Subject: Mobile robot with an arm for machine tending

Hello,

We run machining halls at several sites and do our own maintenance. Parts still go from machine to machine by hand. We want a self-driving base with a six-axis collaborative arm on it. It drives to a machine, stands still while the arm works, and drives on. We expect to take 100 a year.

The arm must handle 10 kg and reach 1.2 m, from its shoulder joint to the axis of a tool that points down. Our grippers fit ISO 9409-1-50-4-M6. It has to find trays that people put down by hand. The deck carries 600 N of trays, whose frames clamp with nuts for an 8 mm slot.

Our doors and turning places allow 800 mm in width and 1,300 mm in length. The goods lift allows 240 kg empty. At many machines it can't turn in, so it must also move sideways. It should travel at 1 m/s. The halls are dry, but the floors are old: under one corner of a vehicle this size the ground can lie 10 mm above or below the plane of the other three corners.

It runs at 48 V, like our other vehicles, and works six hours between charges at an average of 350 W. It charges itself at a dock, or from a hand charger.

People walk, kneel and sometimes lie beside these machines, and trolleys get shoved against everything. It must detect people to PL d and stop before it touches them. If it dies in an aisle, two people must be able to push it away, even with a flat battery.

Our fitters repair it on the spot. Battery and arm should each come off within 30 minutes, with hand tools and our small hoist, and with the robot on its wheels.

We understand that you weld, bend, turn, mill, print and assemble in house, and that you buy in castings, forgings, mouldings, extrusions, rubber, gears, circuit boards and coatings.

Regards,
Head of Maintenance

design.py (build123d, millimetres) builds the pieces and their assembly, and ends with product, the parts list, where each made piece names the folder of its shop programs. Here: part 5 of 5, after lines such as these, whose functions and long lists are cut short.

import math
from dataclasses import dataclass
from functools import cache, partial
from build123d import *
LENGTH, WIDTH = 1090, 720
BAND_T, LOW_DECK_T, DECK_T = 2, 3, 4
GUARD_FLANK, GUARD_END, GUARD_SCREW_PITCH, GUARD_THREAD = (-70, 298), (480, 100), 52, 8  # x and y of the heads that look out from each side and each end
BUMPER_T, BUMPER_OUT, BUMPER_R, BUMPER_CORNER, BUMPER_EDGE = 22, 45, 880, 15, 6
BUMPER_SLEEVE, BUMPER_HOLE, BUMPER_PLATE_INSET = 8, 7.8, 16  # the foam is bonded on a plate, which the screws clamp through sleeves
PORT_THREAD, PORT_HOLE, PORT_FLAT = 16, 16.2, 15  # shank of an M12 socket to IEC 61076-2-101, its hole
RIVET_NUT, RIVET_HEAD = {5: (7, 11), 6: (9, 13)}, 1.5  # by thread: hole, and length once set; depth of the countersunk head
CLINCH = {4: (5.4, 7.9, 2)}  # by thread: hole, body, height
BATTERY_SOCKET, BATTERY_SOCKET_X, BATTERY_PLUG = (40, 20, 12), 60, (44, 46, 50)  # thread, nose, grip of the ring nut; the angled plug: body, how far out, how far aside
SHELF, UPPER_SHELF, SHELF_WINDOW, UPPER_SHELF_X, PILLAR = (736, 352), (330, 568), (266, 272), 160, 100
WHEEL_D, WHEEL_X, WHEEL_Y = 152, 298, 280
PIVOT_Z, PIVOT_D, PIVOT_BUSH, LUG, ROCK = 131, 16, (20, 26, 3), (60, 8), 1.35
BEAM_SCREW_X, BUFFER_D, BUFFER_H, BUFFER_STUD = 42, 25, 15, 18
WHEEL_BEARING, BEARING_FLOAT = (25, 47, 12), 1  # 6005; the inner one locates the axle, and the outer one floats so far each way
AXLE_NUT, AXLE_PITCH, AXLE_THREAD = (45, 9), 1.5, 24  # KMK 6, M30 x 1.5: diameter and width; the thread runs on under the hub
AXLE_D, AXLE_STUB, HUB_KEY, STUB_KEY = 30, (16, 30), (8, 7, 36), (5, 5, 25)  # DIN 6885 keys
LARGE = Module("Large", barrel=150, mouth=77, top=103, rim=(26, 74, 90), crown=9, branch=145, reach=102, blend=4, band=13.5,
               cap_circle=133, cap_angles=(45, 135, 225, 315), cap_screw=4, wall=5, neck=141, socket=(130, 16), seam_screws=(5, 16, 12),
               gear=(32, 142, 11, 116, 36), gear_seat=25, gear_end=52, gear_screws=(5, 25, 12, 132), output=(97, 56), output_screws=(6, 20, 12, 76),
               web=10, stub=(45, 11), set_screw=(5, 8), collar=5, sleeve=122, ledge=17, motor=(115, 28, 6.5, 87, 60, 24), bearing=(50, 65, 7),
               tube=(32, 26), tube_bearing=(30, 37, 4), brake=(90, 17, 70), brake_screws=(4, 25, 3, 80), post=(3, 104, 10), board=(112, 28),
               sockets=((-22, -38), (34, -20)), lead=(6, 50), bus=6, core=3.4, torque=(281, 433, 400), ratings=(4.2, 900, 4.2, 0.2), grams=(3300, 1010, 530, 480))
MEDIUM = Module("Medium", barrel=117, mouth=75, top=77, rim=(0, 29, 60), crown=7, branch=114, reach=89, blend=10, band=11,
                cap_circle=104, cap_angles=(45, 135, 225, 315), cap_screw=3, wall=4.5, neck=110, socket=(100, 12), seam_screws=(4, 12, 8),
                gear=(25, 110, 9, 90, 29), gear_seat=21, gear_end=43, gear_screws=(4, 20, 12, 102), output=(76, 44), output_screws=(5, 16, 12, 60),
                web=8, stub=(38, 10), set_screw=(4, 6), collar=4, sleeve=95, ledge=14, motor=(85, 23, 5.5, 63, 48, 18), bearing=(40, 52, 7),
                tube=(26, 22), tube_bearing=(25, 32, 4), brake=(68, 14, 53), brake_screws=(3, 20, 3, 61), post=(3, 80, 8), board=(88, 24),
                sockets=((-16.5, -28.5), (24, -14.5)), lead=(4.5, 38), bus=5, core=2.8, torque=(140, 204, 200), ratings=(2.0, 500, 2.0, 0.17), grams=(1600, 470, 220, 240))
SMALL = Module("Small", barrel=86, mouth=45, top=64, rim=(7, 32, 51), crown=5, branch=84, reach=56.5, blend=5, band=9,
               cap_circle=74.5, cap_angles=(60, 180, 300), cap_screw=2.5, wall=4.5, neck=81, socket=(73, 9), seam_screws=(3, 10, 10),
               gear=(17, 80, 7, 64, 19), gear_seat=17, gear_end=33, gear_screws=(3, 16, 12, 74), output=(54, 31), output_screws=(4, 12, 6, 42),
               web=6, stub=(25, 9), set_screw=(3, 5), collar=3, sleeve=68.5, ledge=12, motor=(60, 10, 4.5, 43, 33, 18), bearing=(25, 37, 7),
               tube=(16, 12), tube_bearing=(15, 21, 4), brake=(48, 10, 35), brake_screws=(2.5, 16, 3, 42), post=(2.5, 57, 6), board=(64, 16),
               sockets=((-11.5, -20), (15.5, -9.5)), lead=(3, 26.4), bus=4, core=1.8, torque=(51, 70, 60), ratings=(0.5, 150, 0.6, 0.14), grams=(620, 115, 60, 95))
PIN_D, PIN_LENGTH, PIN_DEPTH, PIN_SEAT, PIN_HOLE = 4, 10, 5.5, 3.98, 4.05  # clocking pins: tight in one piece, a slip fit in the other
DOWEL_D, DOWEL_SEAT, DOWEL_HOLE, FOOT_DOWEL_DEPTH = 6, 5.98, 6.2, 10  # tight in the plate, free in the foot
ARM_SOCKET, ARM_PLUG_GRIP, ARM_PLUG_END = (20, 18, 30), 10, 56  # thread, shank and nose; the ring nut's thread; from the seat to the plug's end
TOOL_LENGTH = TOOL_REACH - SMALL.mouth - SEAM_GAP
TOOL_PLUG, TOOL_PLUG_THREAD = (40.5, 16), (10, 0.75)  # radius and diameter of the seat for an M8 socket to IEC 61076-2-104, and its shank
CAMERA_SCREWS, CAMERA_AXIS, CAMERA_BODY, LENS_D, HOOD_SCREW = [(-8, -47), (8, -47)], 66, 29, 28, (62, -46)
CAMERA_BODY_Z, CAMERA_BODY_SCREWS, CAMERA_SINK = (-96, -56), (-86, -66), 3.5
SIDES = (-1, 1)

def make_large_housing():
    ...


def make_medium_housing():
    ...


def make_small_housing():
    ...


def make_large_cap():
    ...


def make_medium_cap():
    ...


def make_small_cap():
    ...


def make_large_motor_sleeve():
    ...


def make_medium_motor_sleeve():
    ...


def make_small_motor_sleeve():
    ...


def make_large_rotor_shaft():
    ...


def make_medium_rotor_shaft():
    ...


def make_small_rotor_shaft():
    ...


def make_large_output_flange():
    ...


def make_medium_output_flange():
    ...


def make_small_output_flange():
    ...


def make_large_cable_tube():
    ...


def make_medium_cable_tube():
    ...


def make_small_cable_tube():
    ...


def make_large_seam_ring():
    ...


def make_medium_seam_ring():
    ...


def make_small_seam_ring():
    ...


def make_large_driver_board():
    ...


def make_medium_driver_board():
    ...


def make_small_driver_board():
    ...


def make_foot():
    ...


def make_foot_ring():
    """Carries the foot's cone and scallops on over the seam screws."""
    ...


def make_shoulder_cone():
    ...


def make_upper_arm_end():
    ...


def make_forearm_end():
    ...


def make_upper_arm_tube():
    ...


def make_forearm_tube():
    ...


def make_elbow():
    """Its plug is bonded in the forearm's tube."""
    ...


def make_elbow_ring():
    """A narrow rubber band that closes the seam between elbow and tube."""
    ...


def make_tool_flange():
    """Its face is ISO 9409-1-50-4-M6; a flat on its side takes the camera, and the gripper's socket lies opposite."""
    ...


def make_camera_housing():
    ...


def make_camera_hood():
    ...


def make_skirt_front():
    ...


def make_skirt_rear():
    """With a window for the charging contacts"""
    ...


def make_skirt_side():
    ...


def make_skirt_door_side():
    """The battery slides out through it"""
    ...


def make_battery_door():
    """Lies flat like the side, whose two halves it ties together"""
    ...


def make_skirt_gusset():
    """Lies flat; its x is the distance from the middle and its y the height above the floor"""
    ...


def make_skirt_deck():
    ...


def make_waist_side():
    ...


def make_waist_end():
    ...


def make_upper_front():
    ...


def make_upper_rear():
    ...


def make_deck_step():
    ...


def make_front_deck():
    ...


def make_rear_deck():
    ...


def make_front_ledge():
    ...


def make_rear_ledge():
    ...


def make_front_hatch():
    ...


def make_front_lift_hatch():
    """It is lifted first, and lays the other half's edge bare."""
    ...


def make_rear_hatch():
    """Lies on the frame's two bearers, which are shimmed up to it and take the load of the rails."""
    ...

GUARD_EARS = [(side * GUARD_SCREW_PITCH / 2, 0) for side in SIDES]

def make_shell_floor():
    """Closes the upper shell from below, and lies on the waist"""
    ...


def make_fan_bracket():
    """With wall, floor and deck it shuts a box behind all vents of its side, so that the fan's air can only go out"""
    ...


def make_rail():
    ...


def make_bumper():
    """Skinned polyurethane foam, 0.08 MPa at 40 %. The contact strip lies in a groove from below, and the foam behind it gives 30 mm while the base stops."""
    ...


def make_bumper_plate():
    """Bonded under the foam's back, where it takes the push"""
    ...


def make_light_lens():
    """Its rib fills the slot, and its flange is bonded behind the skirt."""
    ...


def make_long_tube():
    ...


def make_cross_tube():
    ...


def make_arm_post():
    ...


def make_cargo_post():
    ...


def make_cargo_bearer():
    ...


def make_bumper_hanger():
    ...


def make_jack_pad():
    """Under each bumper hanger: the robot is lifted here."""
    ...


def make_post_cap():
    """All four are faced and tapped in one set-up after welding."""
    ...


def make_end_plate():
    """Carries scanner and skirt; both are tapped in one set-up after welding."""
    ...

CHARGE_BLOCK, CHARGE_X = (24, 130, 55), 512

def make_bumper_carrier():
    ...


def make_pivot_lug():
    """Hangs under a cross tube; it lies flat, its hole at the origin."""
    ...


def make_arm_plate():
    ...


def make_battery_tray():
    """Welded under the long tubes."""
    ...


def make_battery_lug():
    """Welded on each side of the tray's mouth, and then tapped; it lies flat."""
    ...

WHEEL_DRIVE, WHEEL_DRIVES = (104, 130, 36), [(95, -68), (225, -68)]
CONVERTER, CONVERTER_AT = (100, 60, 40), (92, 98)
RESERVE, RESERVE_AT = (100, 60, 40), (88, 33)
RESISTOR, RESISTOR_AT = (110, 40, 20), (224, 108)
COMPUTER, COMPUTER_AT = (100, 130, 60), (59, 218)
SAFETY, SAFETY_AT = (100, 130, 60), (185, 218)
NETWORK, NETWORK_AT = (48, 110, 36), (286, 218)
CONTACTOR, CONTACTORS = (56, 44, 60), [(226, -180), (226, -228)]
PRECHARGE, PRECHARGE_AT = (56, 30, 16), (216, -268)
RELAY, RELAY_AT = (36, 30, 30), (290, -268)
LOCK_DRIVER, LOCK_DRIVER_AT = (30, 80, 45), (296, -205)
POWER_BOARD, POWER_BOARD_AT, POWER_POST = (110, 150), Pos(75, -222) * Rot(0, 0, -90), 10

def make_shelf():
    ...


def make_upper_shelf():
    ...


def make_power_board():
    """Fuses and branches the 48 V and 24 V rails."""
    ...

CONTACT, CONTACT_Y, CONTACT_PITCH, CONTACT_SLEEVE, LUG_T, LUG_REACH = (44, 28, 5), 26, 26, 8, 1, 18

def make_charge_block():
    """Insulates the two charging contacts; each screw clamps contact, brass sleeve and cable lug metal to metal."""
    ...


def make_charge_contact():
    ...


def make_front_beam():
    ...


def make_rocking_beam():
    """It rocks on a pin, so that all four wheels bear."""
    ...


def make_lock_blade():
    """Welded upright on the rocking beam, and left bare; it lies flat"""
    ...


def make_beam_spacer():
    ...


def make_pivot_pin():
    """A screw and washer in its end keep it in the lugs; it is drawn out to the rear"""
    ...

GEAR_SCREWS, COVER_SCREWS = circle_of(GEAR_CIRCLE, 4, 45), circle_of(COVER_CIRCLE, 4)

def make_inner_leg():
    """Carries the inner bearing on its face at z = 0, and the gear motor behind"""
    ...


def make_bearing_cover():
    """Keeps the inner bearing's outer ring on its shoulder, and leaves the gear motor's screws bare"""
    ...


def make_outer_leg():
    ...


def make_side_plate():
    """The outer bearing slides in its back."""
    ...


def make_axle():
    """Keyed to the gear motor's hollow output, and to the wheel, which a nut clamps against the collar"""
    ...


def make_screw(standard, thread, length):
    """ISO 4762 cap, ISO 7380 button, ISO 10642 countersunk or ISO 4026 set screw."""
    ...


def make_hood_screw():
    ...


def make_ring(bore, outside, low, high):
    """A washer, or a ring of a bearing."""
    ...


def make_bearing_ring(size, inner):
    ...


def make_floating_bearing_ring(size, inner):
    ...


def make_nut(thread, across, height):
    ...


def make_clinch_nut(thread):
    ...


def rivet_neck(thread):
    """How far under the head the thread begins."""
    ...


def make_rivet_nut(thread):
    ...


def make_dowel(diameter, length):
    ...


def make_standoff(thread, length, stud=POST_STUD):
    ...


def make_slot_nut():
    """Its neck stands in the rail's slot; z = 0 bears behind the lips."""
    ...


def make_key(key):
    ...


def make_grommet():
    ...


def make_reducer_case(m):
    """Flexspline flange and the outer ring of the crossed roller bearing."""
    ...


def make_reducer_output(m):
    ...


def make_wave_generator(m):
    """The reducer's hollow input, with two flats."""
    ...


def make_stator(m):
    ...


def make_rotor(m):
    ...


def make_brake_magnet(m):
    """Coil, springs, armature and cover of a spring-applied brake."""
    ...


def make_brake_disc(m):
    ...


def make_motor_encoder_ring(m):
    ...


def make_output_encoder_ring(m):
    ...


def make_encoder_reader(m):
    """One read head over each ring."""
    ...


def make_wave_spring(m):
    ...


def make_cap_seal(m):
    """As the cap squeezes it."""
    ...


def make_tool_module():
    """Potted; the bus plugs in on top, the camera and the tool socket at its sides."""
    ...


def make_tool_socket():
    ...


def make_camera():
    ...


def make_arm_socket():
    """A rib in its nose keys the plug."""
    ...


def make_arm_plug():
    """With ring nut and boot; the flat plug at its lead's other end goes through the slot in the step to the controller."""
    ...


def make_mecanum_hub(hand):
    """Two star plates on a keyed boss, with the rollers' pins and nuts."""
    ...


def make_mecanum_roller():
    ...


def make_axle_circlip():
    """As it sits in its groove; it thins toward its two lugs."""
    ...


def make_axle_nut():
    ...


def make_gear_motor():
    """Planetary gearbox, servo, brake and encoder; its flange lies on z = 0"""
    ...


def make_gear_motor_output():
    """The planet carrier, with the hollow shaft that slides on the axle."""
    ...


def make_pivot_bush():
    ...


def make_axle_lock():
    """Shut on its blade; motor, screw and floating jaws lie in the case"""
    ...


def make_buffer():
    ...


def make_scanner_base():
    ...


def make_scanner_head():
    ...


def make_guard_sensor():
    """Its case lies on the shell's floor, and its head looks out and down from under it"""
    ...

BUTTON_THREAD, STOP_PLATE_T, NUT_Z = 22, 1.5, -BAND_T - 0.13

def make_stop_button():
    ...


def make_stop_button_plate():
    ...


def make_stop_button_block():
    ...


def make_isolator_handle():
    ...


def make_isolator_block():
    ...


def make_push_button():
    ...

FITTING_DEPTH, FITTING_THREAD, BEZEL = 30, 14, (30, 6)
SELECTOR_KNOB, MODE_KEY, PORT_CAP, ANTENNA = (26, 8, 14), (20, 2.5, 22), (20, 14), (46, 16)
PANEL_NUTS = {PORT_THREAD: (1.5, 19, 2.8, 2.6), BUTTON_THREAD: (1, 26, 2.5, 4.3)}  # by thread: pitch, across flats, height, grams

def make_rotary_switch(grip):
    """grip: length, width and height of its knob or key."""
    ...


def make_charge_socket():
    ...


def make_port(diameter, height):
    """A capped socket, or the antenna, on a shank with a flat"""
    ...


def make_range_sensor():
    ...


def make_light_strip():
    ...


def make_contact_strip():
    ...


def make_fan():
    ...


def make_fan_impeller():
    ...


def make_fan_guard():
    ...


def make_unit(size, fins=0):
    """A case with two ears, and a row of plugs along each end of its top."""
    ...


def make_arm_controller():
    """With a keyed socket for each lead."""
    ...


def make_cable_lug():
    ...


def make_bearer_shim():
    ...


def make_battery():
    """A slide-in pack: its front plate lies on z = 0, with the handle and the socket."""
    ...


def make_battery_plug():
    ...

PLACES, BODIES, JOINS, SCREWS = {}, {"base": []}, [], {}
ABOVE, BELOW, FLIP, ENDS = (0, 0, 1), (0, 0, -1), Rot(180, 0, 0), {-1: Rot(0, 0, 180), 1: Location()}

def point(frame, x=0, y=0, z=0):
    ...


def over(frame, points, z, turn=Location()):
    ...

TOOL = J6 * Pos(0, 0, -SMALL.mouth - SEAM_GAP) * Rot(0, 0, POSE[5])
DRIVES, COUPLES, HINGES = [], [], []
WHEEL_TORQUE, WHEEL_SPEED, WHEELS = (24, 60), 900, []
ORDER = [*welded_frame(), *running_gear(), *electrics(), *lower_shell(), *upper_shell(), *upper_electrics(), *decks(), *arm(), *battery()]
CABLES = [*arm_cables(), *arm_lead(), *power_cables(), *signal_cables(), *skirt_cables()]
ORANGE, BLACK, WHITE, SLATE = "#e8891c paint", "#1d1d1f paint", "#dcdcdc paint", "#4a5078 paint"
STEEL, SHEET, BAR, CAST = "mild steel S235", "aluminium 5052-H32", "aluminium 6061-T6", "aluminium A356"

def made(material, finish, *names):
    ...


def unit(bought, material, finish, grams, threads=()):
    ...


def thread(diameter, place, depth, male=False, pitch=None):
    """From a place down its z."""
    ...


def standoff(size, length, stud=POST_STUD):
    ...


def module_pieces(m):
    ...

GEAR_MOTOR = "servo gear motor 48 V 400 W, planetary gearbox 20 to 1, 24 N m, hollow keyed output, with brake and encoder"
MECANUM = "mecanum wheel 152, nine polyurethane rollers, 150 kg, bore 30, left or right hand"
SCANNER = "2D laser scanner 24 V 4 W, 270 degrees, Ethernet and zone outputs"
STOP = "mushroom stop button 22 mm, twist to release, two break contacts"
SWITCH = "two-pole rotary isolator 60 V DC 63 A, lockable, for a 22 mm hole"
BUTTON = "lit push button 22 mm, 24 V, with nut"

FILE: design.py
ARM_CONNECTOR = "keyed and sealed round connector, 60 V, two contacts for 35 A and four for data"
FAN_UNIT = "axial fan 92 x 25, 24 V 3 W"
PIECES = {
    **module_pieces(LARGE), **module_pieces(MEDIUM), **module_pieces(SMALL),
    **made(BAR, BLACK, "Foot", "Tool flange"), **made("rubber NBR", "black rubber", "Foot ring", "Elbow ring"), **made(CAST, ORANGE, "Elbow"),
    **made(BAR, ORANGE, "Shoulder cone", "Upper arm tube", "Upper arm end", "Forearm tube", "Forearm end"), **made("PA12", BLACK, "Camera housing", "Camera hood"),
    **made(STEEL, SLATE, "Long tube", "Cross tube", "Arm post", "Cargo post", "Cargo bearer", "Bumper hanger", "Post cap", "End plate", "Bumper carrier", "Pivot lug",
           "Jack pad", "Front beam", "Rocking beam", "Battery tray", "Battery lug"),
    **made(STEEL, BLACK, "Bumper plate"), **made("stainless steel 304", "stainless steel", "Lock blade"),
    **made(STEEL, "zinc steel", "Arm plate", "Bearing cover"), **made("steel C45", "zinc steel", "Axle", "Pivot pin"),
    **made(BAR, "aluminium", "Inner leg", "Outer leg", "Side plate", "Beam spacer"), **made("aluminium 6063-T6", "aluminium", "Rail"),
    **made(STEEL, WHITE, "Skirt deck", "Skirt side", "Skirt door side", "Battery door", "Skirt gusset", "Skirt front", "Skirt rear", "Waist side", "Waist end"),
    **made(SHEET, WHITE, "Upper front", "Upper rear", "Deck step", "Front deck", "Rear deck", "Front ledge", "Rear ledge", "Shell floor", "Fan bracket", "Front hatch", "Front lift hatch", "Rear hatch"),
    **made(SHEET, "aluminium", "Shelf", "Upper shelf"), **made("FR4", "green", "Power board"), **made("foam", BLACK, "Bumper"),
    **made("acrylic", "#1830e8 plastic", "Light lens"), **made("acetal (POM)", "black plastic", "Charge block"), **made("copper", "nickel", "Charge contact"),
    "Gear motor": unit(GEAR_MOTOR, "aluminium and steel", "black paint", 2900, [thread(5, at, 11) for at in over(Location(), GEAR_SCREWS, 0)]),
    "Gear motor output": unit(GEAR_MOTOR, "alloy steel", "bright steel", 200),
    "Left-hand mecanum hub": unit(MECANUM, "steel", "blackened steel", 1300), "Right-hand mecanum hub": unit(MECANUM, "steel", "blackened steel", 1300),
    "Mecanum roller": unit(MECANUM, "polyurethane", "black plastic", 55),
    "Wheel bearing inner ring": {"bought": "BEARING 6005"}, "Wheel bearing outer ring": {"bought": "BEARING 6005"},
    "Axle circlip": {**unit("shaft circlip DIN 471 25 x 1.2, groove 23.9 x 1.3", "spring steel", "blackened steel", 1.8), "flexible": True},
    "Axle nut": unit("slotted lock nut KMK 6, M30 x 1.5, with locking insert", "steel", "blackened steel", 55, [thread(AXLE_D, Pos(0, 0, AXLE_NUT[1]), AXLE_NUT[1], pitch=AXLE_PITCH)]),
    "Hub key": unit("parallel key DIN 6885 A 8 x 7 x 36", "steel", "bright steel", 15), "Motor key": unit("parallel key DIN 6885 A 5 x 5 x 25", "steel", "bright steel", 4),
    "Pivot bush": unit("flanged plain bush 16 x 20 x 12", "sintered bronze", "bronze", 14), "Pivot washer": unit("large washer ISO 7093 M8", "steel", "zinc steel", 6),
    "Rubber buffer": unit("rubber buffer 25 x 15 with stud M6 x 18", "rubber", "black rubber", 18, [thread(6, Location(), BUFFER_STUD, male=True)]),
    "Axle lock": unit("electric parking brake caliper 24 V 2 A, floating jaws, self-locking screw, 4 kN clamp, 2400 N on a 5 mm blade, with end switches", "aluminium and steel", "black paint", 850),
    "Bearer shim": unit("peelable laminated shim strip 30 x 2, cut to length", "aluminium", "aluminium", 70),
    "Contact sleeve": unit("round spacer M5 x 24, plain, outside 8", "brass", "nickel", 5.7), "Cable lug": unit("crimp ring lug M5 for 4 mm2", "copper", "tin", 2),
    "Contact washer": unit("conical spring washer DIN 6796 M5, pressed flat", "spring steel", "zinc steel", 0.7),
    "Bumper sleeve": unit("round spacer M5 x 22, plain, outside 8", "aluminium", "aluminium", 1.7),
    "Contact nut": {"bought": "ISO4032 M5"}, **{f"Clinch nut M{size}": {"bought": f"CLINCH M{size}"} for size in CLINCH},
    **{f"Rivet nut M{size}": unit(f"blind rivet nut M{size}, countersunk head, sheet 1.5-4", "steel", "zinc steel", 2 * size - 8,
                                  [thread(size, Pos(0, 0, -rivet_neck(size)), length - rivet_neck(size))]) for size, (_, length) in RIVET_NUT.items()},
    "Dowel": {"bought": "ISO2338 6x20"}, "Clocking pin": {"bought": f"ISO2338 {PIN_D}x{PIN_LENGTH}"}, "Hood screw": {"bought": "TAPPING 2.9x9.5", "finish": "blackened steel"},
    "Slot nut": unit("slot nut M6 for an 8 mm slot", "steel", "zinc steel", 9, [thread(6, Pos(0, 0, 4.8), 6.4)]),
    "Grommet": unit("rubber grommet 25 for a 32 hole", "rubber", "black rubber", 4),
    "Power board standoff": standoff(3, POWER_POST), "Shelf pillar": standoff(5, PILLAR, 7),
    "Battery": unit("slide-in lithium iron phosphate battery 48 V 62 Ah, 50 A and 100 A for 10 s, with protection, thermistors, CAN, 63 A fuse, and two charge inputs that wake it",
                    "steel case", "#2a3a5a paint", 30000, [thread(BATTERY_SOCKET[0], Pos(BATTERY_SOCKET_X, 0, BATTERY_SOCKET[1]), BATTERY_SOCKET[2] + 3, True, 1.5)]),
    "Battery plug": unit("angled M40 plug with ring nut, keyed and finger-safe, five 70 A contacts, pilot and CAN", "zinc", "nickel", 320,
                         [thread(BATTERY_SOCKET[0], Pos(0, 0, BATTERY_SOCKET[1]), BATTERY_SOCKET[2], pitch=1.5)]),
    "Reserve battery": unit("lithium iron phosphate buffer battery 24 V 1.5 Ah, with charger, protection, thermistor and 3 A fuse", "plastic", "black plastic", 420),
    "Lock driver": unit("two-channel reversing DC motor driver 24 V, 2 x 3 A, with adjustable current cut-off", "plastic", "grey plastic", 110),
    "Isolator handle": unit(SWITCH, "plastic", "black plastic", 35, [thread(BUTTON_THREAD, Location(), 14, True, 1)]),
    "Isolator block": unit(SWITCH, "plastic", "grey plastic", 180, [thread(BUTTON_THREAD, Pos(0, 0, NUT_Z), 12.8, pitch=1)]),
    "Precharge resistor": unit("precharge resistor 22 ohm 50 W", "aluminium", "aluminium", 50), "Contactor": unit("DC contactor 100 A with 24 V coil and mirror contact", "plastic", "black plastic", 350),
    "Precharge relay": unit("DC relay 60 V 6 A with 24 V coil and force-guided contacts", "plastic", "black plastic", 45),
    "Ethernet switch": unit("eight-port Ethernet switch 24 V 5 W", "aluminium", "dark grey paint", 250),
    "Converter": unit("DC converter 48 V to 24 V 350 W", "aluminium", "aluminium", 450), "Braking resistor": unit("braking resistor 5 ohm 100 W with thermostat", "aluminium", "aluminium", 200),
    "Wheel drive": unit("two-axis servo drive 48 V, 2 x 30 A peak, 24 V logic supply, CANopen, brake outputs with a release supply input, safely limited speed, safe stop and safe torque off", "aluminium", "dark grey paint", 750),
    "Computer": unit("fanless navigation computer 24 V 40 W with radio, antenna socket, inertial unit and outputs", "aluminium", "aluminium", 1200),
    "Safety controller": unit("modular two-channel safety controller 24 V 8 W, 36 inputs and 16 outputs", "plastic", "yellow plastic", 500),
    "Arm controller": unit("arm controller 48 V 30 A with current limit, 24 V logic supply, brake release supply with joint selection, safe stop, safely limited speed and torque, regeneration clamp and CAN", "steel", "grey paint", 6500),
    "Scanner base": unit(SCANNER, "aluminium", "black paint", 150), "Scanner head": unit(SCANNER, "plastic", "#1f48d0 plastic", 100),
    "Guard sensor": unit("3D ultrasonic safety sensor 24 V 5 W, PL d, 180 by 180 degrees, 4 m, switched fields and two safe outputs", "aluminium", "black paint", 220,
                         [thread(3, at, GUARD_THREAD) for at in over(Location(), GUARD_EARS, 0, FLIP)]),
    "Stop button": unit(STOP, "plastic", "#d81010 plastic", 25, [thread(BUTTON_THREAD, Location(), 14, True, 1)]),
    "Stop button block": unit(STOP, "plastic", "black plastic", 35, [thread(BUTTON_THREAD, Pos(0, 0, NUT_Z), 12.8, pitch=1)]),
    "Stop button plate": unit("legend plate 60 for a 22 mm button", "aluminium", WHITE, 10),
    "Push button": unit(BUTTON, "stainless steel", "stainless steel", 25, [thread(BUTTON_THREAD, Location(), 16, True, 1)]),
    "Push button nut": unit(BUTTON, "brass", "nickel", 5, [thread(BUTTON_THREAD, Pos(0, 0, 3), 3, pitch=1)]),
    **{name: unit(f"{bought}, for a keyed 22 mm hole", "brass", "nickel", 45, [thread(BUTTON_THREAD, Pos(0, 0, -BAND_T), FITTING_THREAD - BAND_T, True, 1)]) for name, bought in (
        ("Joint selector", "coded rotary switch 24 V, off and six positions"), ("Mode switch", "key switch 24 V, two positions, two channels"), ("Charge socket", "finger-safe charge socket 60 V 30 A"))},
    **{name: unit(f"{bought}, shank M16 x 1.5 with a flat", "brass", finish, grams, [thread(PORT_THREAD, Location(), FITTING_THREAD, True, 1.5)]) for name, bought, finish, grams in (
        ("Service socket", "M12 D-coded Ethernet panel socket with cap", "nickel", 25), ("Pendant socket", "M12 panel socket, 17 pins, 30 V, with bridging cap", "nickel", 25),
        ("Antenna", "puck antenna 2.4 and 5 GHz with its lead", "black plastic", 50))},
    **{f"Panel nut M{size}": unit(f"hex lock nut M{size}x{pitch}, {across} across flats, {height} high", "brass", "nickel", grams, [thread(size, Pos(0, 0, height), height, pitch=pitch)])
       for size, (pitch, across, height, grams) in PANEL_NUTS.items()},
    "Range sensor": unit("time-of-flight range sensor 24 V 1 W", "plastic", "#1c2a2e plastic", 15),
    "Light strip": unit("blue LED strip 24 V 2 W, self-adhesive", "silicone", "white", 4), "Contact strip": unit("safety contact strip 24 V with end resistor", "TPE", "yellow plastic", 45),
    "Fan": unit(FAN_UNIT, "plastic", "black plastic", 70), "Fan impeller": unit(FAN_UNIT, "plastic", "black plastic", 30),
    "Fan guard": unit("finger guard for a 92 mm fan", "steel", "nickel", 22),
    "Camera": unit("machine vision camera 29 x 29 with lens, single-pair Ethernet on an M8 plug, 48 V 3 W", "aluminium", "dark grey paint", 110,
                   [thread(3, Pos(CAMERA_AXIS - CAMERA_BODY / 2, 0, z) * Rot(0, -90, 0), 6) for z in CAMERA_BODY_SCREWS]),
    "Arm socket": unit(f"panel socket of a {ARM_CONNECTOR}, shank M20 x 1.5, with its lead", "brass", "black paint", 50,
                       [thread(ARM_SOCKET[0], Location(), ARM_SOCKET[1], True, 1.5), thread(ARM_SOCKET[0], Pos(0, 0, ARM_SOCKET[2]), ARM_PLUG_GRIP + 2, True, 1)]),
    "Arm plug": unit(f"cable plug of a {ARM_CONNECTOR}, with ring nut", "plastic", "black plastic", 40, [thread(ARM_SOCKET[0], Pos(0, 0, ARM_SOCKET[2]), ARM_PLUG_GRIP, pitch=1)]),
    "Tool module": unit("tool interface 48 V to 24 V 2 A, CAN, four digital and two analogue lines, power over data line for a camera", "potted board", "black plastic", 25),
    "Tool socket": unit("keyed M8 panel socket, 8 pins, 30 V, shank M10 x 0.75", "brass", "nickel", 6, [thread(TOOL_PLUG_THREAD[0], Location(), 9, True, TOOL_PLUG_THREAD[1])]),
    **{piece: {"bought": f"{standard} M{size:g}x{length:g}"} for piece, (standard, size, length) in SCREWS.items()}}
PIECES["Cap screw M6x16"]["finish"] = "zinc steel"


def copies(piece, shape):
    return [place * shape for place in PLACES[piece]]


if __name__ == "__main__":
    assembly = Compound(children=[
        *copies("Long tube", make_long_tube()),  # Long tube
        *copies("Cross tube", make_cross_tube()),  # Cross tube
        *copies("Pivot lug", make_pivot_lug()),  # Pivot lug
        *copies("Arm post", make_arm_post()),  # Arm post
        *copies("Post cap", make_post_cap()),  # Post cap
        *copies("Cargo post", make_cargo_post()),  # Cargo post
        *copies("Cargo bearer", make_cargo_bearer()),  # Cargo bearer
        *copies("Bumper hanger", make_bumper_hanger()),  # Bumper hanger
        *copies("Bumper carrier", make_bumper_carrier()),  # Bumper carrier
        *copies("End plate", make_end_plate()),  # End plate
        *copies("Jack pad", make_jack_pad()),  # Jack pad
        *copies("Bearer shim", make_bearer_shim()),  # Bearer shim
        *copies("Rivet nut M6", make_rivet_nut(6)),  # Rivet nut M6
        *copies("Rivet nut M5", make_rivet_nut(5)),  # Rivet nut M5
        *copies("Front beam", make_front_beam()),  # Front beam
        *copies("Inner leg", make_inner_leg()),  # Inner leg
        *copies("Outer leg", make_outer_leg()),  # Outer leg
        *copies("Side plate", make_side_plate()),  # Side plate
        *copies("Wheel bearing inner ring", make_floating_bearing_ring(WHEEL_BEARING, inner=True)),  # Wheel bearing inner ring
        *copies("Wheel bearing outer ring", make_floating_bearing_ring(WHEEL_BEARING, inner=False)),  # Wheel bearing outer ring
        *copies("Gear motor", make_gear_motor()),  # Gear motor
        *copies("Gear motor output", make_gear_motor_output()),  # Gear motor output
        *copies("Axle", make_axle()),  # Axle
        *copies("Hub key", make_key(HUB_KEY)),  # Hub key
        *copies("Motor key", make_key(STUB_KEY)),  # Motor key
        *copies("Right-hand mecanum hub", make_mecanum_hub(1)),  # Right-hand mecanum hub
        *copies("Mecanum roller", make_mecanum_roller()),  # Mecanum roller
        *copies("Axle circlip", make_axle_circlip()),  # Axle circlip
        *copies("Axle nut", make_axle_nut()),  # Axle nut
        *copies("Bearing cover", make_bearing_cover()),  # Bearing cover
        *copies("Left-hand mecanum hub", make_mecanum_hub(-1)),  # Left-hand mecanum hub

        *copies("Rocking beam", make_rocking_beam()),  # Rocking beam
        *copies("Lock blade", make_lock_blade()),  # Lock blade
        *copies("Axle lock", make_axle_lock()),  # Axle lock
        *copies("Pivot bush", make_pivot_bush()),  # Pivot bush
        *copies("Beam spacer", make_beam_spacer()),  # Beam spacer
        *copies("Rubber buffer", make_buffer()),  # Rubber buffer
        *copies("Pivot pin", make_pivot_pin()),  # Pivot pin
        *copies("Pivot washer", make_ring(8.4, 24, 0, 2)),  # Pivot washer
        *copies("Battery tray", make_battery_tray()),  # Battery tray
        *copies("Battery lug", make_battery_lug()),  # Battery lug
        *copies("Battery", make_battery()),  # Battery
        *copies("Battery plug", make_battery_plug()),  # Battery plug
        *copies("Battery door", make_battery_door()),  # Battery door
        *copies("Shelf", make_shelf()),  # Shelf
        *copies("Grommet", make_grommet()),  # Grommet
        *copies("Wheel drive", make_unit(WHEEL_DRIVE, fins=10)),  # Wheel drive
        *copies("Contactor", make_unit(CONTACTOR)),  # Contactor
        *copies("Computer", make_unit(COMPUTER, fins=12)),  # Computer
        *copies("Safety controller", make_unit(SAFETY)),  # Safety controller
        *copies("Converter", make_unit(CONVERTER, fins=5)),  # Converter
        *copies("Braking resistor", make_unit(RESISTOR, fins=4)),  # Braking resistor
        *copies("Precharge resistor", make_unit(PRECHARGE)),  # Precharge resistor
        *copies("Precharge relay", make_unit(RELAY)),  # Precharge relay
        *copies("Ethernet switch", make_unit(NETWORK)),  # Ethernet switch
        *copies("Reserve battery", make_unit(RESERVE)),  # Reserve battery
        *copies("Lock driver", make_unit(LOCK_DRIVER)),  # Lock driver
        *copies("Power board standoff", make_standoff(3, POWER_POST)),  # Power board standoff
        *copies("Power board", make_power_board()),  # Power board
        *copies("Charge block", make_charge_block()),  # Charge block
        *copies("Charge contact", make_charge_contact()),  # Charge contact
        *copies("Contact sleeve", make_ring(5.3, CONTACT_SLEEVE, 0, CHARGE_BLOCK[0])),  # Contact sleeve
        *copies("Cable lug", make_cable_lug()),  # Cable lug
        *copies("Contact washer", make_ring(5.3, 11, 0, 1.2)),  # Contact washer
        *copies("Contact nut", make_nut(5, 8, 4.7)),  # Contact nut
        *copies("Shelf pillar", make_standoff(5, PILLAR, 7)),  # Shelf pillar
        *copies("Upper shelf", make_upper_shelf()),  # Upper shelf
        *copies("Arm controller", make_arm_controller()),  # Arm controller
        *copies("Arm plate", make_arm_plate()),  # Arm plate
        *copies("Skirt deck", make_skirt_deck()),  # Skirt deck
        *copies("Skirt side", make_skirt_side()),  # Skirt side
        *copies("Skirt door side", make_skirt_door_side()),  # Skirt door side
        *copies("Skirt front", make_skirt_front()),  # Skirt front
        *copies("Skirt rear", make_skirt_rear()),  # Skirt rear
        *copies("Waist side", make_waist_side()),  # Waist side
        *copies("Waist end", make_waist_end()),  # Waist end
        *copies("Clinch nut M4", make_clinch_nut(4)),  # Clinch nut M4
        *copies("Skirt gusset", make_skirt_gusset()),  # Skirt gusset
        *copies("Light lens", make_light_lens()),  # Light lens
        *copies("Light strip", make_light_strip()),  # Light strip
        *copies("Bumper", make_bumper()),  # Bumper
        *copies("Contact strip", make_contact_strip()),  # Contact strip
        *copies("Bumper sleeve", make_ring(5.3, BUMPER_SLEEVE, 0, BUMPER_T)),  # Bumper sleeve
        *copies("Scanner base", make_scanner_base()),  # Scanner base
        *copies("Scanner head", make_scanner_head()),  # Scanner head
        *copies("Bumper plate", make_bumper_plate()),  # Bumper plate
        *copies("Guard sensor", make_guard_sensor()),  # Guard sensor
        *copies("Upper front", make_upper_front()),  # Upper front
        *copies("Upper rear", make_upper_rear()),  # Upper rear
        *copies("Deck step", make_deck_step()),  # Deck step
        *copies("Front deck", make_front_deck()),  # Front deck
        *copies("Rear deck", make_rear_deck()),  # Rear deck
        *copies("Front ledge", make_front_ledge()),  # Front ledge
        *copies("Rear ledge", make_rear_ledge()),  # Rear ledge
        *copies("Shell floor", make_shell_floor()),  # Shell floor
        *copies("Fan bracket", make_fan_bracket()),  # Fan bracket
        *copies("Stop button plate", make_stop_button_plate()),  # Stop button plate
        *copies("Stop button", make_stop_button()),  # Stop button
        *copies("Stop button block", make_stop_button_block()),  # Stop button block
        *copies("Isolator handle", make_isolator_handle()),  # Isolator handle
        *copies("Isolator block", make_isolator_block()),  # Isolator block
        *copies("Push button", make_push_button()),  # Push button
        *copies("Push button nut", make_nut(BUTTON_THREAD, 25, 3)),  # Push button nut
        *copies("Joint selector", make_rotary_switch(SELECTOR_KNOB)),  # Joint selector
        *copies("Mode switch", make_rotary_switch(MODE_KEY)),  # Mode switch
        *copies("Charge socket", make_charge_socket()),  # Charge socket
        *copies("Service socket", make_port(*PORT_CAP)),  # Service socket
        *copies("Pendant socket", make_port(*PORT_CAP)),  # Pendant socket
        *copies("Antenna", make_port(*ANTENNA)),  # Antenna
        *copies("Panel nut M16", make_nut(PORT_THREAD, *PANEL_NUTS[PORT_THREAD][1:3])),  # Panel nut M16
        *copies("Panel nut M22", make_nut(BUTTON_THREAD, *PANEL_NUTS[BUTTON_THREAD][1:3])),  # Panel nut M22
        *copies("Range sensor", make_range_sensor()),  # Range sensor
        *copies("Fan", make_fan()),  # Fan
        *copies("Fan impeller", make_fan_impeller()),  # Fan impeller
        *copies("Fan guard", make_fan_guard()),  # Fan guard
        *copies("Dowel", make_dowel(DOWEL_D, 20)),  # Dowel
        *copies("Clocking pin", make_dowel(PIN_D, PIN_LENGTH)),  # Clocking pin
        *copies("Rear hatch", make_rear_hatch()),  # Rear hatch
        *copies("Slot nut", make_slot_nut()),  # Slot nut
        *copies("Rail", make_rail()),  # Rail
        *copies("Foot", make_foot()),  # Foot
        *copies("Arm socket", make_arm_socket()),  # Arm socket
        *copies("Arm plug", make_arm_plug()),  # Arm plug
        *copies("Front hatch", make_front_hatch()),  # Front hatch
        *copies("Front lift hatch", make_front_lift_hatch()),  # Front lift hatch
        *copies("Upper arm tube", make_upper_arm_tube()),  # Upper arm tube
        *copies("Shoulder cone", make_shoulder_cone()),  # Shoulder cone
        *copies("Upper arm end", make_upper_arm_end()),  # Upper arm end
        *copies("Forearm tube", make_forearm_tube()),  # Forearm tube
        *copies("Elbow", make_elbow()),  # Elbow
        *copies("Elbow ring", make_elbow_ring()),  # Elbow ring
        *copies("Forearm end", make_forearm_end()),  # Forearm end
        *copies("Large housing", make_large_housing()),  # Large housing
        *copies("Large motor sleeve", make_large_motor_sleeve()),  # Large motor sleeve
        *copies("Large stator", make_stator(LARGE)),  # Large stator
        *copies("Large wave spring", make_wave_spring(LARGE)),  # Large wave spring
        *copies("Large rotor bearing inner ring", make_floating_bearing_ring(LARGE.bearing, inner=True)),  # Large rotor bearing inner ring
        *copies("Large rotor bearing outer ring", make_floating_bearing_ring(LARGE.bearing, inner=False)),  # Large rotor bearing outer ring
        *copies("Large reducer case", make_reducer_case(LARGE)),  # Large reducer case
        *copies("Large reducer output", make_reducer_output(LARGE)),  # Large reducer output
        *copies("Large wave generator", make_wave_generator(LARGE)),  # Large wave generator
        *copies("Large rotor shaft", make_large_rotor_shaft()),  # Large rotor shaft
        *copies("Large rotor", make_rotor(LARGE)),  # Large rotor
        *copies("Large brake magnet", make_brake_magnet(LARGE)),  # Large brake magnet
        *copies("Large brake disc", make_brake_disc(LARGE)),  # Large brake disc
        *copies("Large output flange", make_large_output_flange()),  # Large output flange
        *copies("Large cable tube", make_large_cable_tube()),  # Large cable tube
        *copies("Large tube bearing inner ring", make_bearing_ring(LARGE.tube_bearing, inner=True)),  # Large tube bearing inner ring
        *copies("Large tube bearing outer ring", make_bearing_ring(LARGE.tube_bearing, inner=False)),  # Large tube bearing outer ring
        *copies("Large motor encoder ring", make_motor_encoder_ring(LARGE)),  # Large motor encoder ring
        *copies("Large output encoder ring", make_output_encoder_ring(LARGE)),  # Large output encoder ring
        *copies("Large lower standoff", make_standoff(LARGE.post[0], LARGE.reader_z - LARGE.brake_z)),  # Large lower standoff
        *copies("Large encoder reader", make_encoder_reader(LARGE)),  # Large encoder reader
        *copies("Large upper standoff", make_standoff(LARGE.post[0], LARGE.post[2])),  # Large upper standoff
        *copies("Large driver board", make_large_driver_board()),  # Large driver board
        *copies("Large seam ring", make_large_seam_ring()),  # Large seam ring
        *copies("Medium housing", make_medium_housing()),  # Medium housing
        *copies("Medium motor sleeve", make_medium_motor_sleeve()),  # Medium motor sleeve
        *copies("Medium stator", make_stator(MEDIUM)),  # Medium stator
        *copies("Medium wave spring", make_wave_spring(MEDIUM)),  # Medium wave spring
        *copies("Medium rotor bearing inner ring", make_floating_bearing_ring(MEDIUM.bearing, inner=True)),  # Medium rotor bearing inner ring
        *copies("Medium rotor bearing outer ring", make_floating_bearing_ring(MEDIUM.bearing, inner=False)),  # Medium rotor bearing outer ring
        *copies("Medium reducer case", make_reducer_case(MEDIUM)),  # Medium reducer case
        *copies("Medium reducer output", make_reducer_output(MEDIUM)),  # Medium reducer output
        *copies("Medium wave generator", make_wave_generator(MEDIUM)),  # Medium wave generator
        *copies("Medium rotor shaft", make_medium_rotor_shaft()),  # Medium rotor shaft
        *copies("Medium rotor", make_rotor(MEDIUM)),  # Medium rotor
        *copies("Medium brake magnet", make_brake_magnet(MEDIUM)),  # Medium brake magnet
        *copies("Medium brake disc", make_brake_disc(MEDIUM)),  # Medium brake disc
        *copies("Medium output flange", make_medium_output_flange()),  # Medium output flange
        *copies("Medium cable tube", make_medium_cable_tube()),  # Medium cable tube
        *copies("Medium tube bearing inner ring", make_bearing_ring(MEDIUM.tube_bearing, inner=True)),  # Medium tube bearing inner ring
        *copies("Medium tube bearing outer ring", make_bearing_ring(MEDIUM.tube_bearing, inner=False)),  # Medium tube bearing outer ring
        *copies("Medium motor encoder ring", make_motor_encoder_ring(MEDIUM)),  # Medium motor encoder ring
        *copies("Medium output encoder ring", make_output_encoder_ring(MEDIUM)),  # Medium output encoder ring
        *copies("Medium lower standoff", make_standoff(MEDIUM.post[0], MEDIUM.reader_z - MEDIUM.brake_z)),  # Medium lower standoff
        *copies("Medium encoder reader", make_encoder_reader(MEDIUM)),  # Medium encoder reader
        *copies("Medium upper standoff", make_standoff(MEDIUM.post[0], MEDIUM.post[2])),  # Medium upper standoff
        *copies("Medium driver board", make_medium_driver_board()),  # Medium driver board
        *copies("Medium seam ring", make_medium_seam_ring()),  # Medium seam ring
        *copies("Small housing", make_small_housing()),  # Small housing
        *copies("Small motor sleeve", make_small_motor_sleeve()),  # Small motor sleeve
        *copies("Small stator", make_stator(SMALL)),  # Small stator
        *copies("Small wave spring", make_wave_spring(SMALL)),  # Small wave spring
        *copies("Small rotor bearing inner ring", make_floating_bearing_ring(SMALL.bearing, inner=True)),  # Small rotor bearing inner ring
        *copies("Small rotor bearing outer ring", make_floating_bearing_ring(SMALL.bearing, inner=False)),  # Small rotor bearing outer ring
        *copies("Small reducer case", make_reducer_case(SMALL)),  # Small reducer case
        *copies("Small reducer output", make_reducer_output(SMALL)),  # Small reducer output
        *copies("Small wave generator", make_wave_generator(SMALL)),  # Small wave generator
        *copies("Small rotor shaft", make_small_rotor_shaft()),  # Small rotor shaft
        *copies("Small rotor", make_rotor(SMALL)),  # Small rotor
        *copies("Small brake magnet", make_brake_magnet(SMALL)),  # Small brake magnet
        *copies("Small brake disc", make_brake_disc(SMALL)),  # Small brake disc
        *copies("Small output flange", make_small_output_flange()),  # Small output flange
        *copies("Small cable tube", make_small_cable_tube()),  # Small cable tube
        *copies("Small tube bearing inner ring", make_bearing_ring(SMALL.tube_bearing, inner=True)),  # Small tube bearing inner ring
        *copies("Small tube bearing outer ring", make_bearing_ring(SMALL.tube_bearing, inner=False)),  # Small tube bearing outer ring
        *copies("Small motor encoder ring", make_motor_encoder_ring(SMALL)),  # Small motor encoder ring
        *copies("Small output encoder ring", make_output_encoder_ring(SMALL)),  # Small output encoder ring
        *copies("Small lower standoff", make_standoff(SMALL.post[0], SMALL.reader_z - SMALL.brake_z)),  # Small lower standoff
        *copies("Small encoder reader", make_encoder_reader(SMALL)),  # Small encoder reader
        *copies("Small upper standoff", make_standoff(SMALL.post[0], SMALL.post[2])),  # Small upper standoff
        *copies("Small driver board", make_small_driver_board()),  # Small driver board
        *copies("Small seam ring", make_small_seam_ring()),  # Small seam ring
        *copies("Tool flange", make_tool_flange()),  # Tool flange
        *copies("Tool socket", make_tool_socket()),  # Tool socket
        *copies("Tool module", make_tool_module()),  # Tool module
        *copies("Camera housing", make_camera_housing()),  # Camera housing
        *copies("Camera hood", make_camera_hood()),  # Camera hood
        *copies("Camera", make_camera()),  # Camera
        *copies("Hood screw", make_hood_screw()),  # Hood screw
        *copies("Large cap", make_large_cap()),  # Large cap
        *copies("Large cap seal", make_cap_seal(LARGE)),  # Large cap seal
        *copies("Medium cap", make_medium_cap()),  # Medium cap
        *copies("Medium cap seal", make_cap_seal(MEDIUM)),  # Medium cap seal
        *copies("Small cap", make_small_cap()),  # Small cap
        *copies("Small cap seal", make_cap_seal(SMALL)),  # Small cap seal
        *copies("Foot ring", make_foot_ring()),  # Foot ring
        *copies("Cap screw M5x20", make_screw("ISO4762", 5, 20)),  # Cap screw M5x20
        *copies("Cap screw M6x16", make_screw("ISO4762", 6, 16)),  # Cap screw M6x16
        *copies("Cap screw M6x40", make_screw("ISO4762", 6, 40)),  # Cap screw M6x40
        *copies("Cap screw M8x16", make_screw("ISO4762", 8, 16)),  # Cap screw M8x16
        *copies("Button screw M4x10", make_screw("ISO7380", 4, 10)),  # Button screw M4x10
        *copies("Button screw M4x8", make_screw("ISO7380", 4, 8)),  # Button screw M4x8
        *copies("Cap screw M3x6", make_screw("ISO4762", 3, 6)),  # Cap screw M3x6
        *copies("Countersunk screw M5x40", make_screw("ISO10642", 5, 40)),  # Countersunk screw M5x40
        *copies("Cap screw M5x60", make_screw("ISO4762", 5, 60)),  # Cap screw M5x60
        *copies("Button screw M5x16", make_screw("ISO7380", 5, 16)),  # Button screw M5x16
        *copies("Button screw M5x12", make_screw("ISO7380", 5, 12)),  # Button screw M5x12
        *copies("Countersunk screw M10x30", make_screw("ISO10642", 10, 30)),  # Countersunk screw M10x30
        *copies("Countersunk screw M4x8", make_screw("ISO10642", 4, 8)),  # Countersunk screw M4x8
        *copies("Button screw M3x10", make_screw("ISO7380", 3, 10)),  # Button screw M3x10
        *copies("Button screw M5x30", make_screw("ISO7380", 5, 30)),  # Button screw M5x30
        *copies("Cap screw M4x30", make_screw("ISO4762", 4, 30)),  # Cap screw M4x30
        *copies("Cap screw M4x8", make_screw("ISO4762", 4, 8)),  # Cap screw M4x8
        *copies("Button screw M6x12", make_screw("ISO7380", 6, 12)),  # Button screw M6x12
        *copies("Cap screw M10x25", make_screw("ISO4762", 10, 25)),  # Cap screw M10x25
        *copies("Set screw M5x8", make_screw("ISO4026", 5, 8)),  # Set screw M5x8
        *copies("Cap screw M4x25", make_screw("ISO4762", 4, 25)),  # Cap screw M4x25
        *copies("Cap screw M5x25", make_screw("ISO4762", 5, 25)),  # Cap screw M5x25
        *copies("Cap screw M6x20", make_screw("ISO4762", 6, 20)),  # Cap screw M6x20
        *copies("Countersunk screw M5x16", make_screw("ISO10642", 5, 16)),  # Countersunk screw M5x16
        *copies("Set screw M4x6", make_screw("ISO4026", 4, 6)),  # Set screw M4x6
        *copies("Cap screw M3x20", make_screw("ISO4762", 3, 20)),  # Cap screw M3x20
        *copies("Cap screw M4x20", make_screw("ISO4762", 4, 20)),  # Cap screw M4x20
        *copies("Cap screw M5x16", make_screw("ISO4762", 5, 16)),  # Cap screw M5x16
        *copies("Countersunk screw M4x12", make_screw("ISO10642", 4, 12)),  # Countersunk screw M4x12
        *copies("Set screw M3x5", make_screw("ISO4026", 3, 5)),  # Set screw M3x5
        *copies("Cap screw M2.5x16", make_screw("ISO4762", 2.5, 16)),  # Cap screw M2.5x16
        *copies("Cap screw M3x16", make_screw("ISO4762", 3, 16)),  # Cap screw M3x16
        *copies("Cap screw M4x12", make_screw("ISO4762", 4, 12)),  # Cap screw M4x12
        *copies("Cap screw M2.5x5", make_screw("ISO4762", 2.5, 5)),  # Cap screw M2.5x5
        *copies("Countersunk screw M3x10", make_screw("ISO10642", 3, 10)),  # Countersunk screw M3x10
        *copies("Cap screw M3x8", make_screw("ISO4762", 3, 8)),  # Cap screw M3x8
        *copies("Cap screw M4x16", make_screw("ISO4762", 4, 16)),  # Cap screw M4x16
    ])
    product = {
        "name": "Mobile manipulator", "yearly": 100, "pieces": PIECES, "bodies": BODIES, "joins": JOINS,
        # The rear axle follows the floor between its buffers while the base drives, and is locked whenever it stands.
        "joints": [{"name": "rock", "type": "hinge", "on": "base", "moves": "rocking axle", "at": [WHEEL_X, 0, PIVOT_Z], "axis": [1, 0, 0], "range": [-ROCK, ROCK],
                    "holds_by": ["Axle lock-1", "Lock blade-1"]}, *HINGES],
        "stops": [{"joint": "rock", "at": side * ROCK, "between": ["Rocking beam-1", f"Rubber buffer-{k + 1}"]} for k, side in enumerate(SIDES)],
        "couples": COUPLES, "drives": DRIVES,
        "tools": [{"on": "Tool flange-1", "at": point(TOOL, z=-TOOL_LENGTH), "payload_kg": 10}],
        # It also runs sideways and turns on the spot
        "rolls": {"along": [-1, 0, 0], "wheels": WHEELS},
        "carries": [{"on": ["Rail-1", "Rail-2"], "newtons": 600}],
        "cables": CABLES, "order": ORDER,
        "show": [{"move": {"J1": -19, "J2": 48, "J3": -7, "J4": -4, "J5": -66, "J6": 90}, "seconds": 1.3},
                 {"move": {"J1": 90, "J2": 23, "J3": -42, "J4": -44, "J5": -53, "J6": -90}, "seconds": 1.8},
                 {"move": {"roll": 500}, "seconds": 1.3}, {"move": {"roll": 0}, "seconds": 1.3},
                 {"move": {"J1": 0, "J2": 0, "J3": 0, "J4": 0, "J5": 0, "J6": 0}, "seconds": 1.3}],
        "spec": {"size": [LENGTH + 2 * BUMPER_OUT, None, None], "grams": 226000, "volts": 48, "watts": 350, "run_hours": 6,
                 "mates": [["Tool flange-1", "PCD 50"]]}}
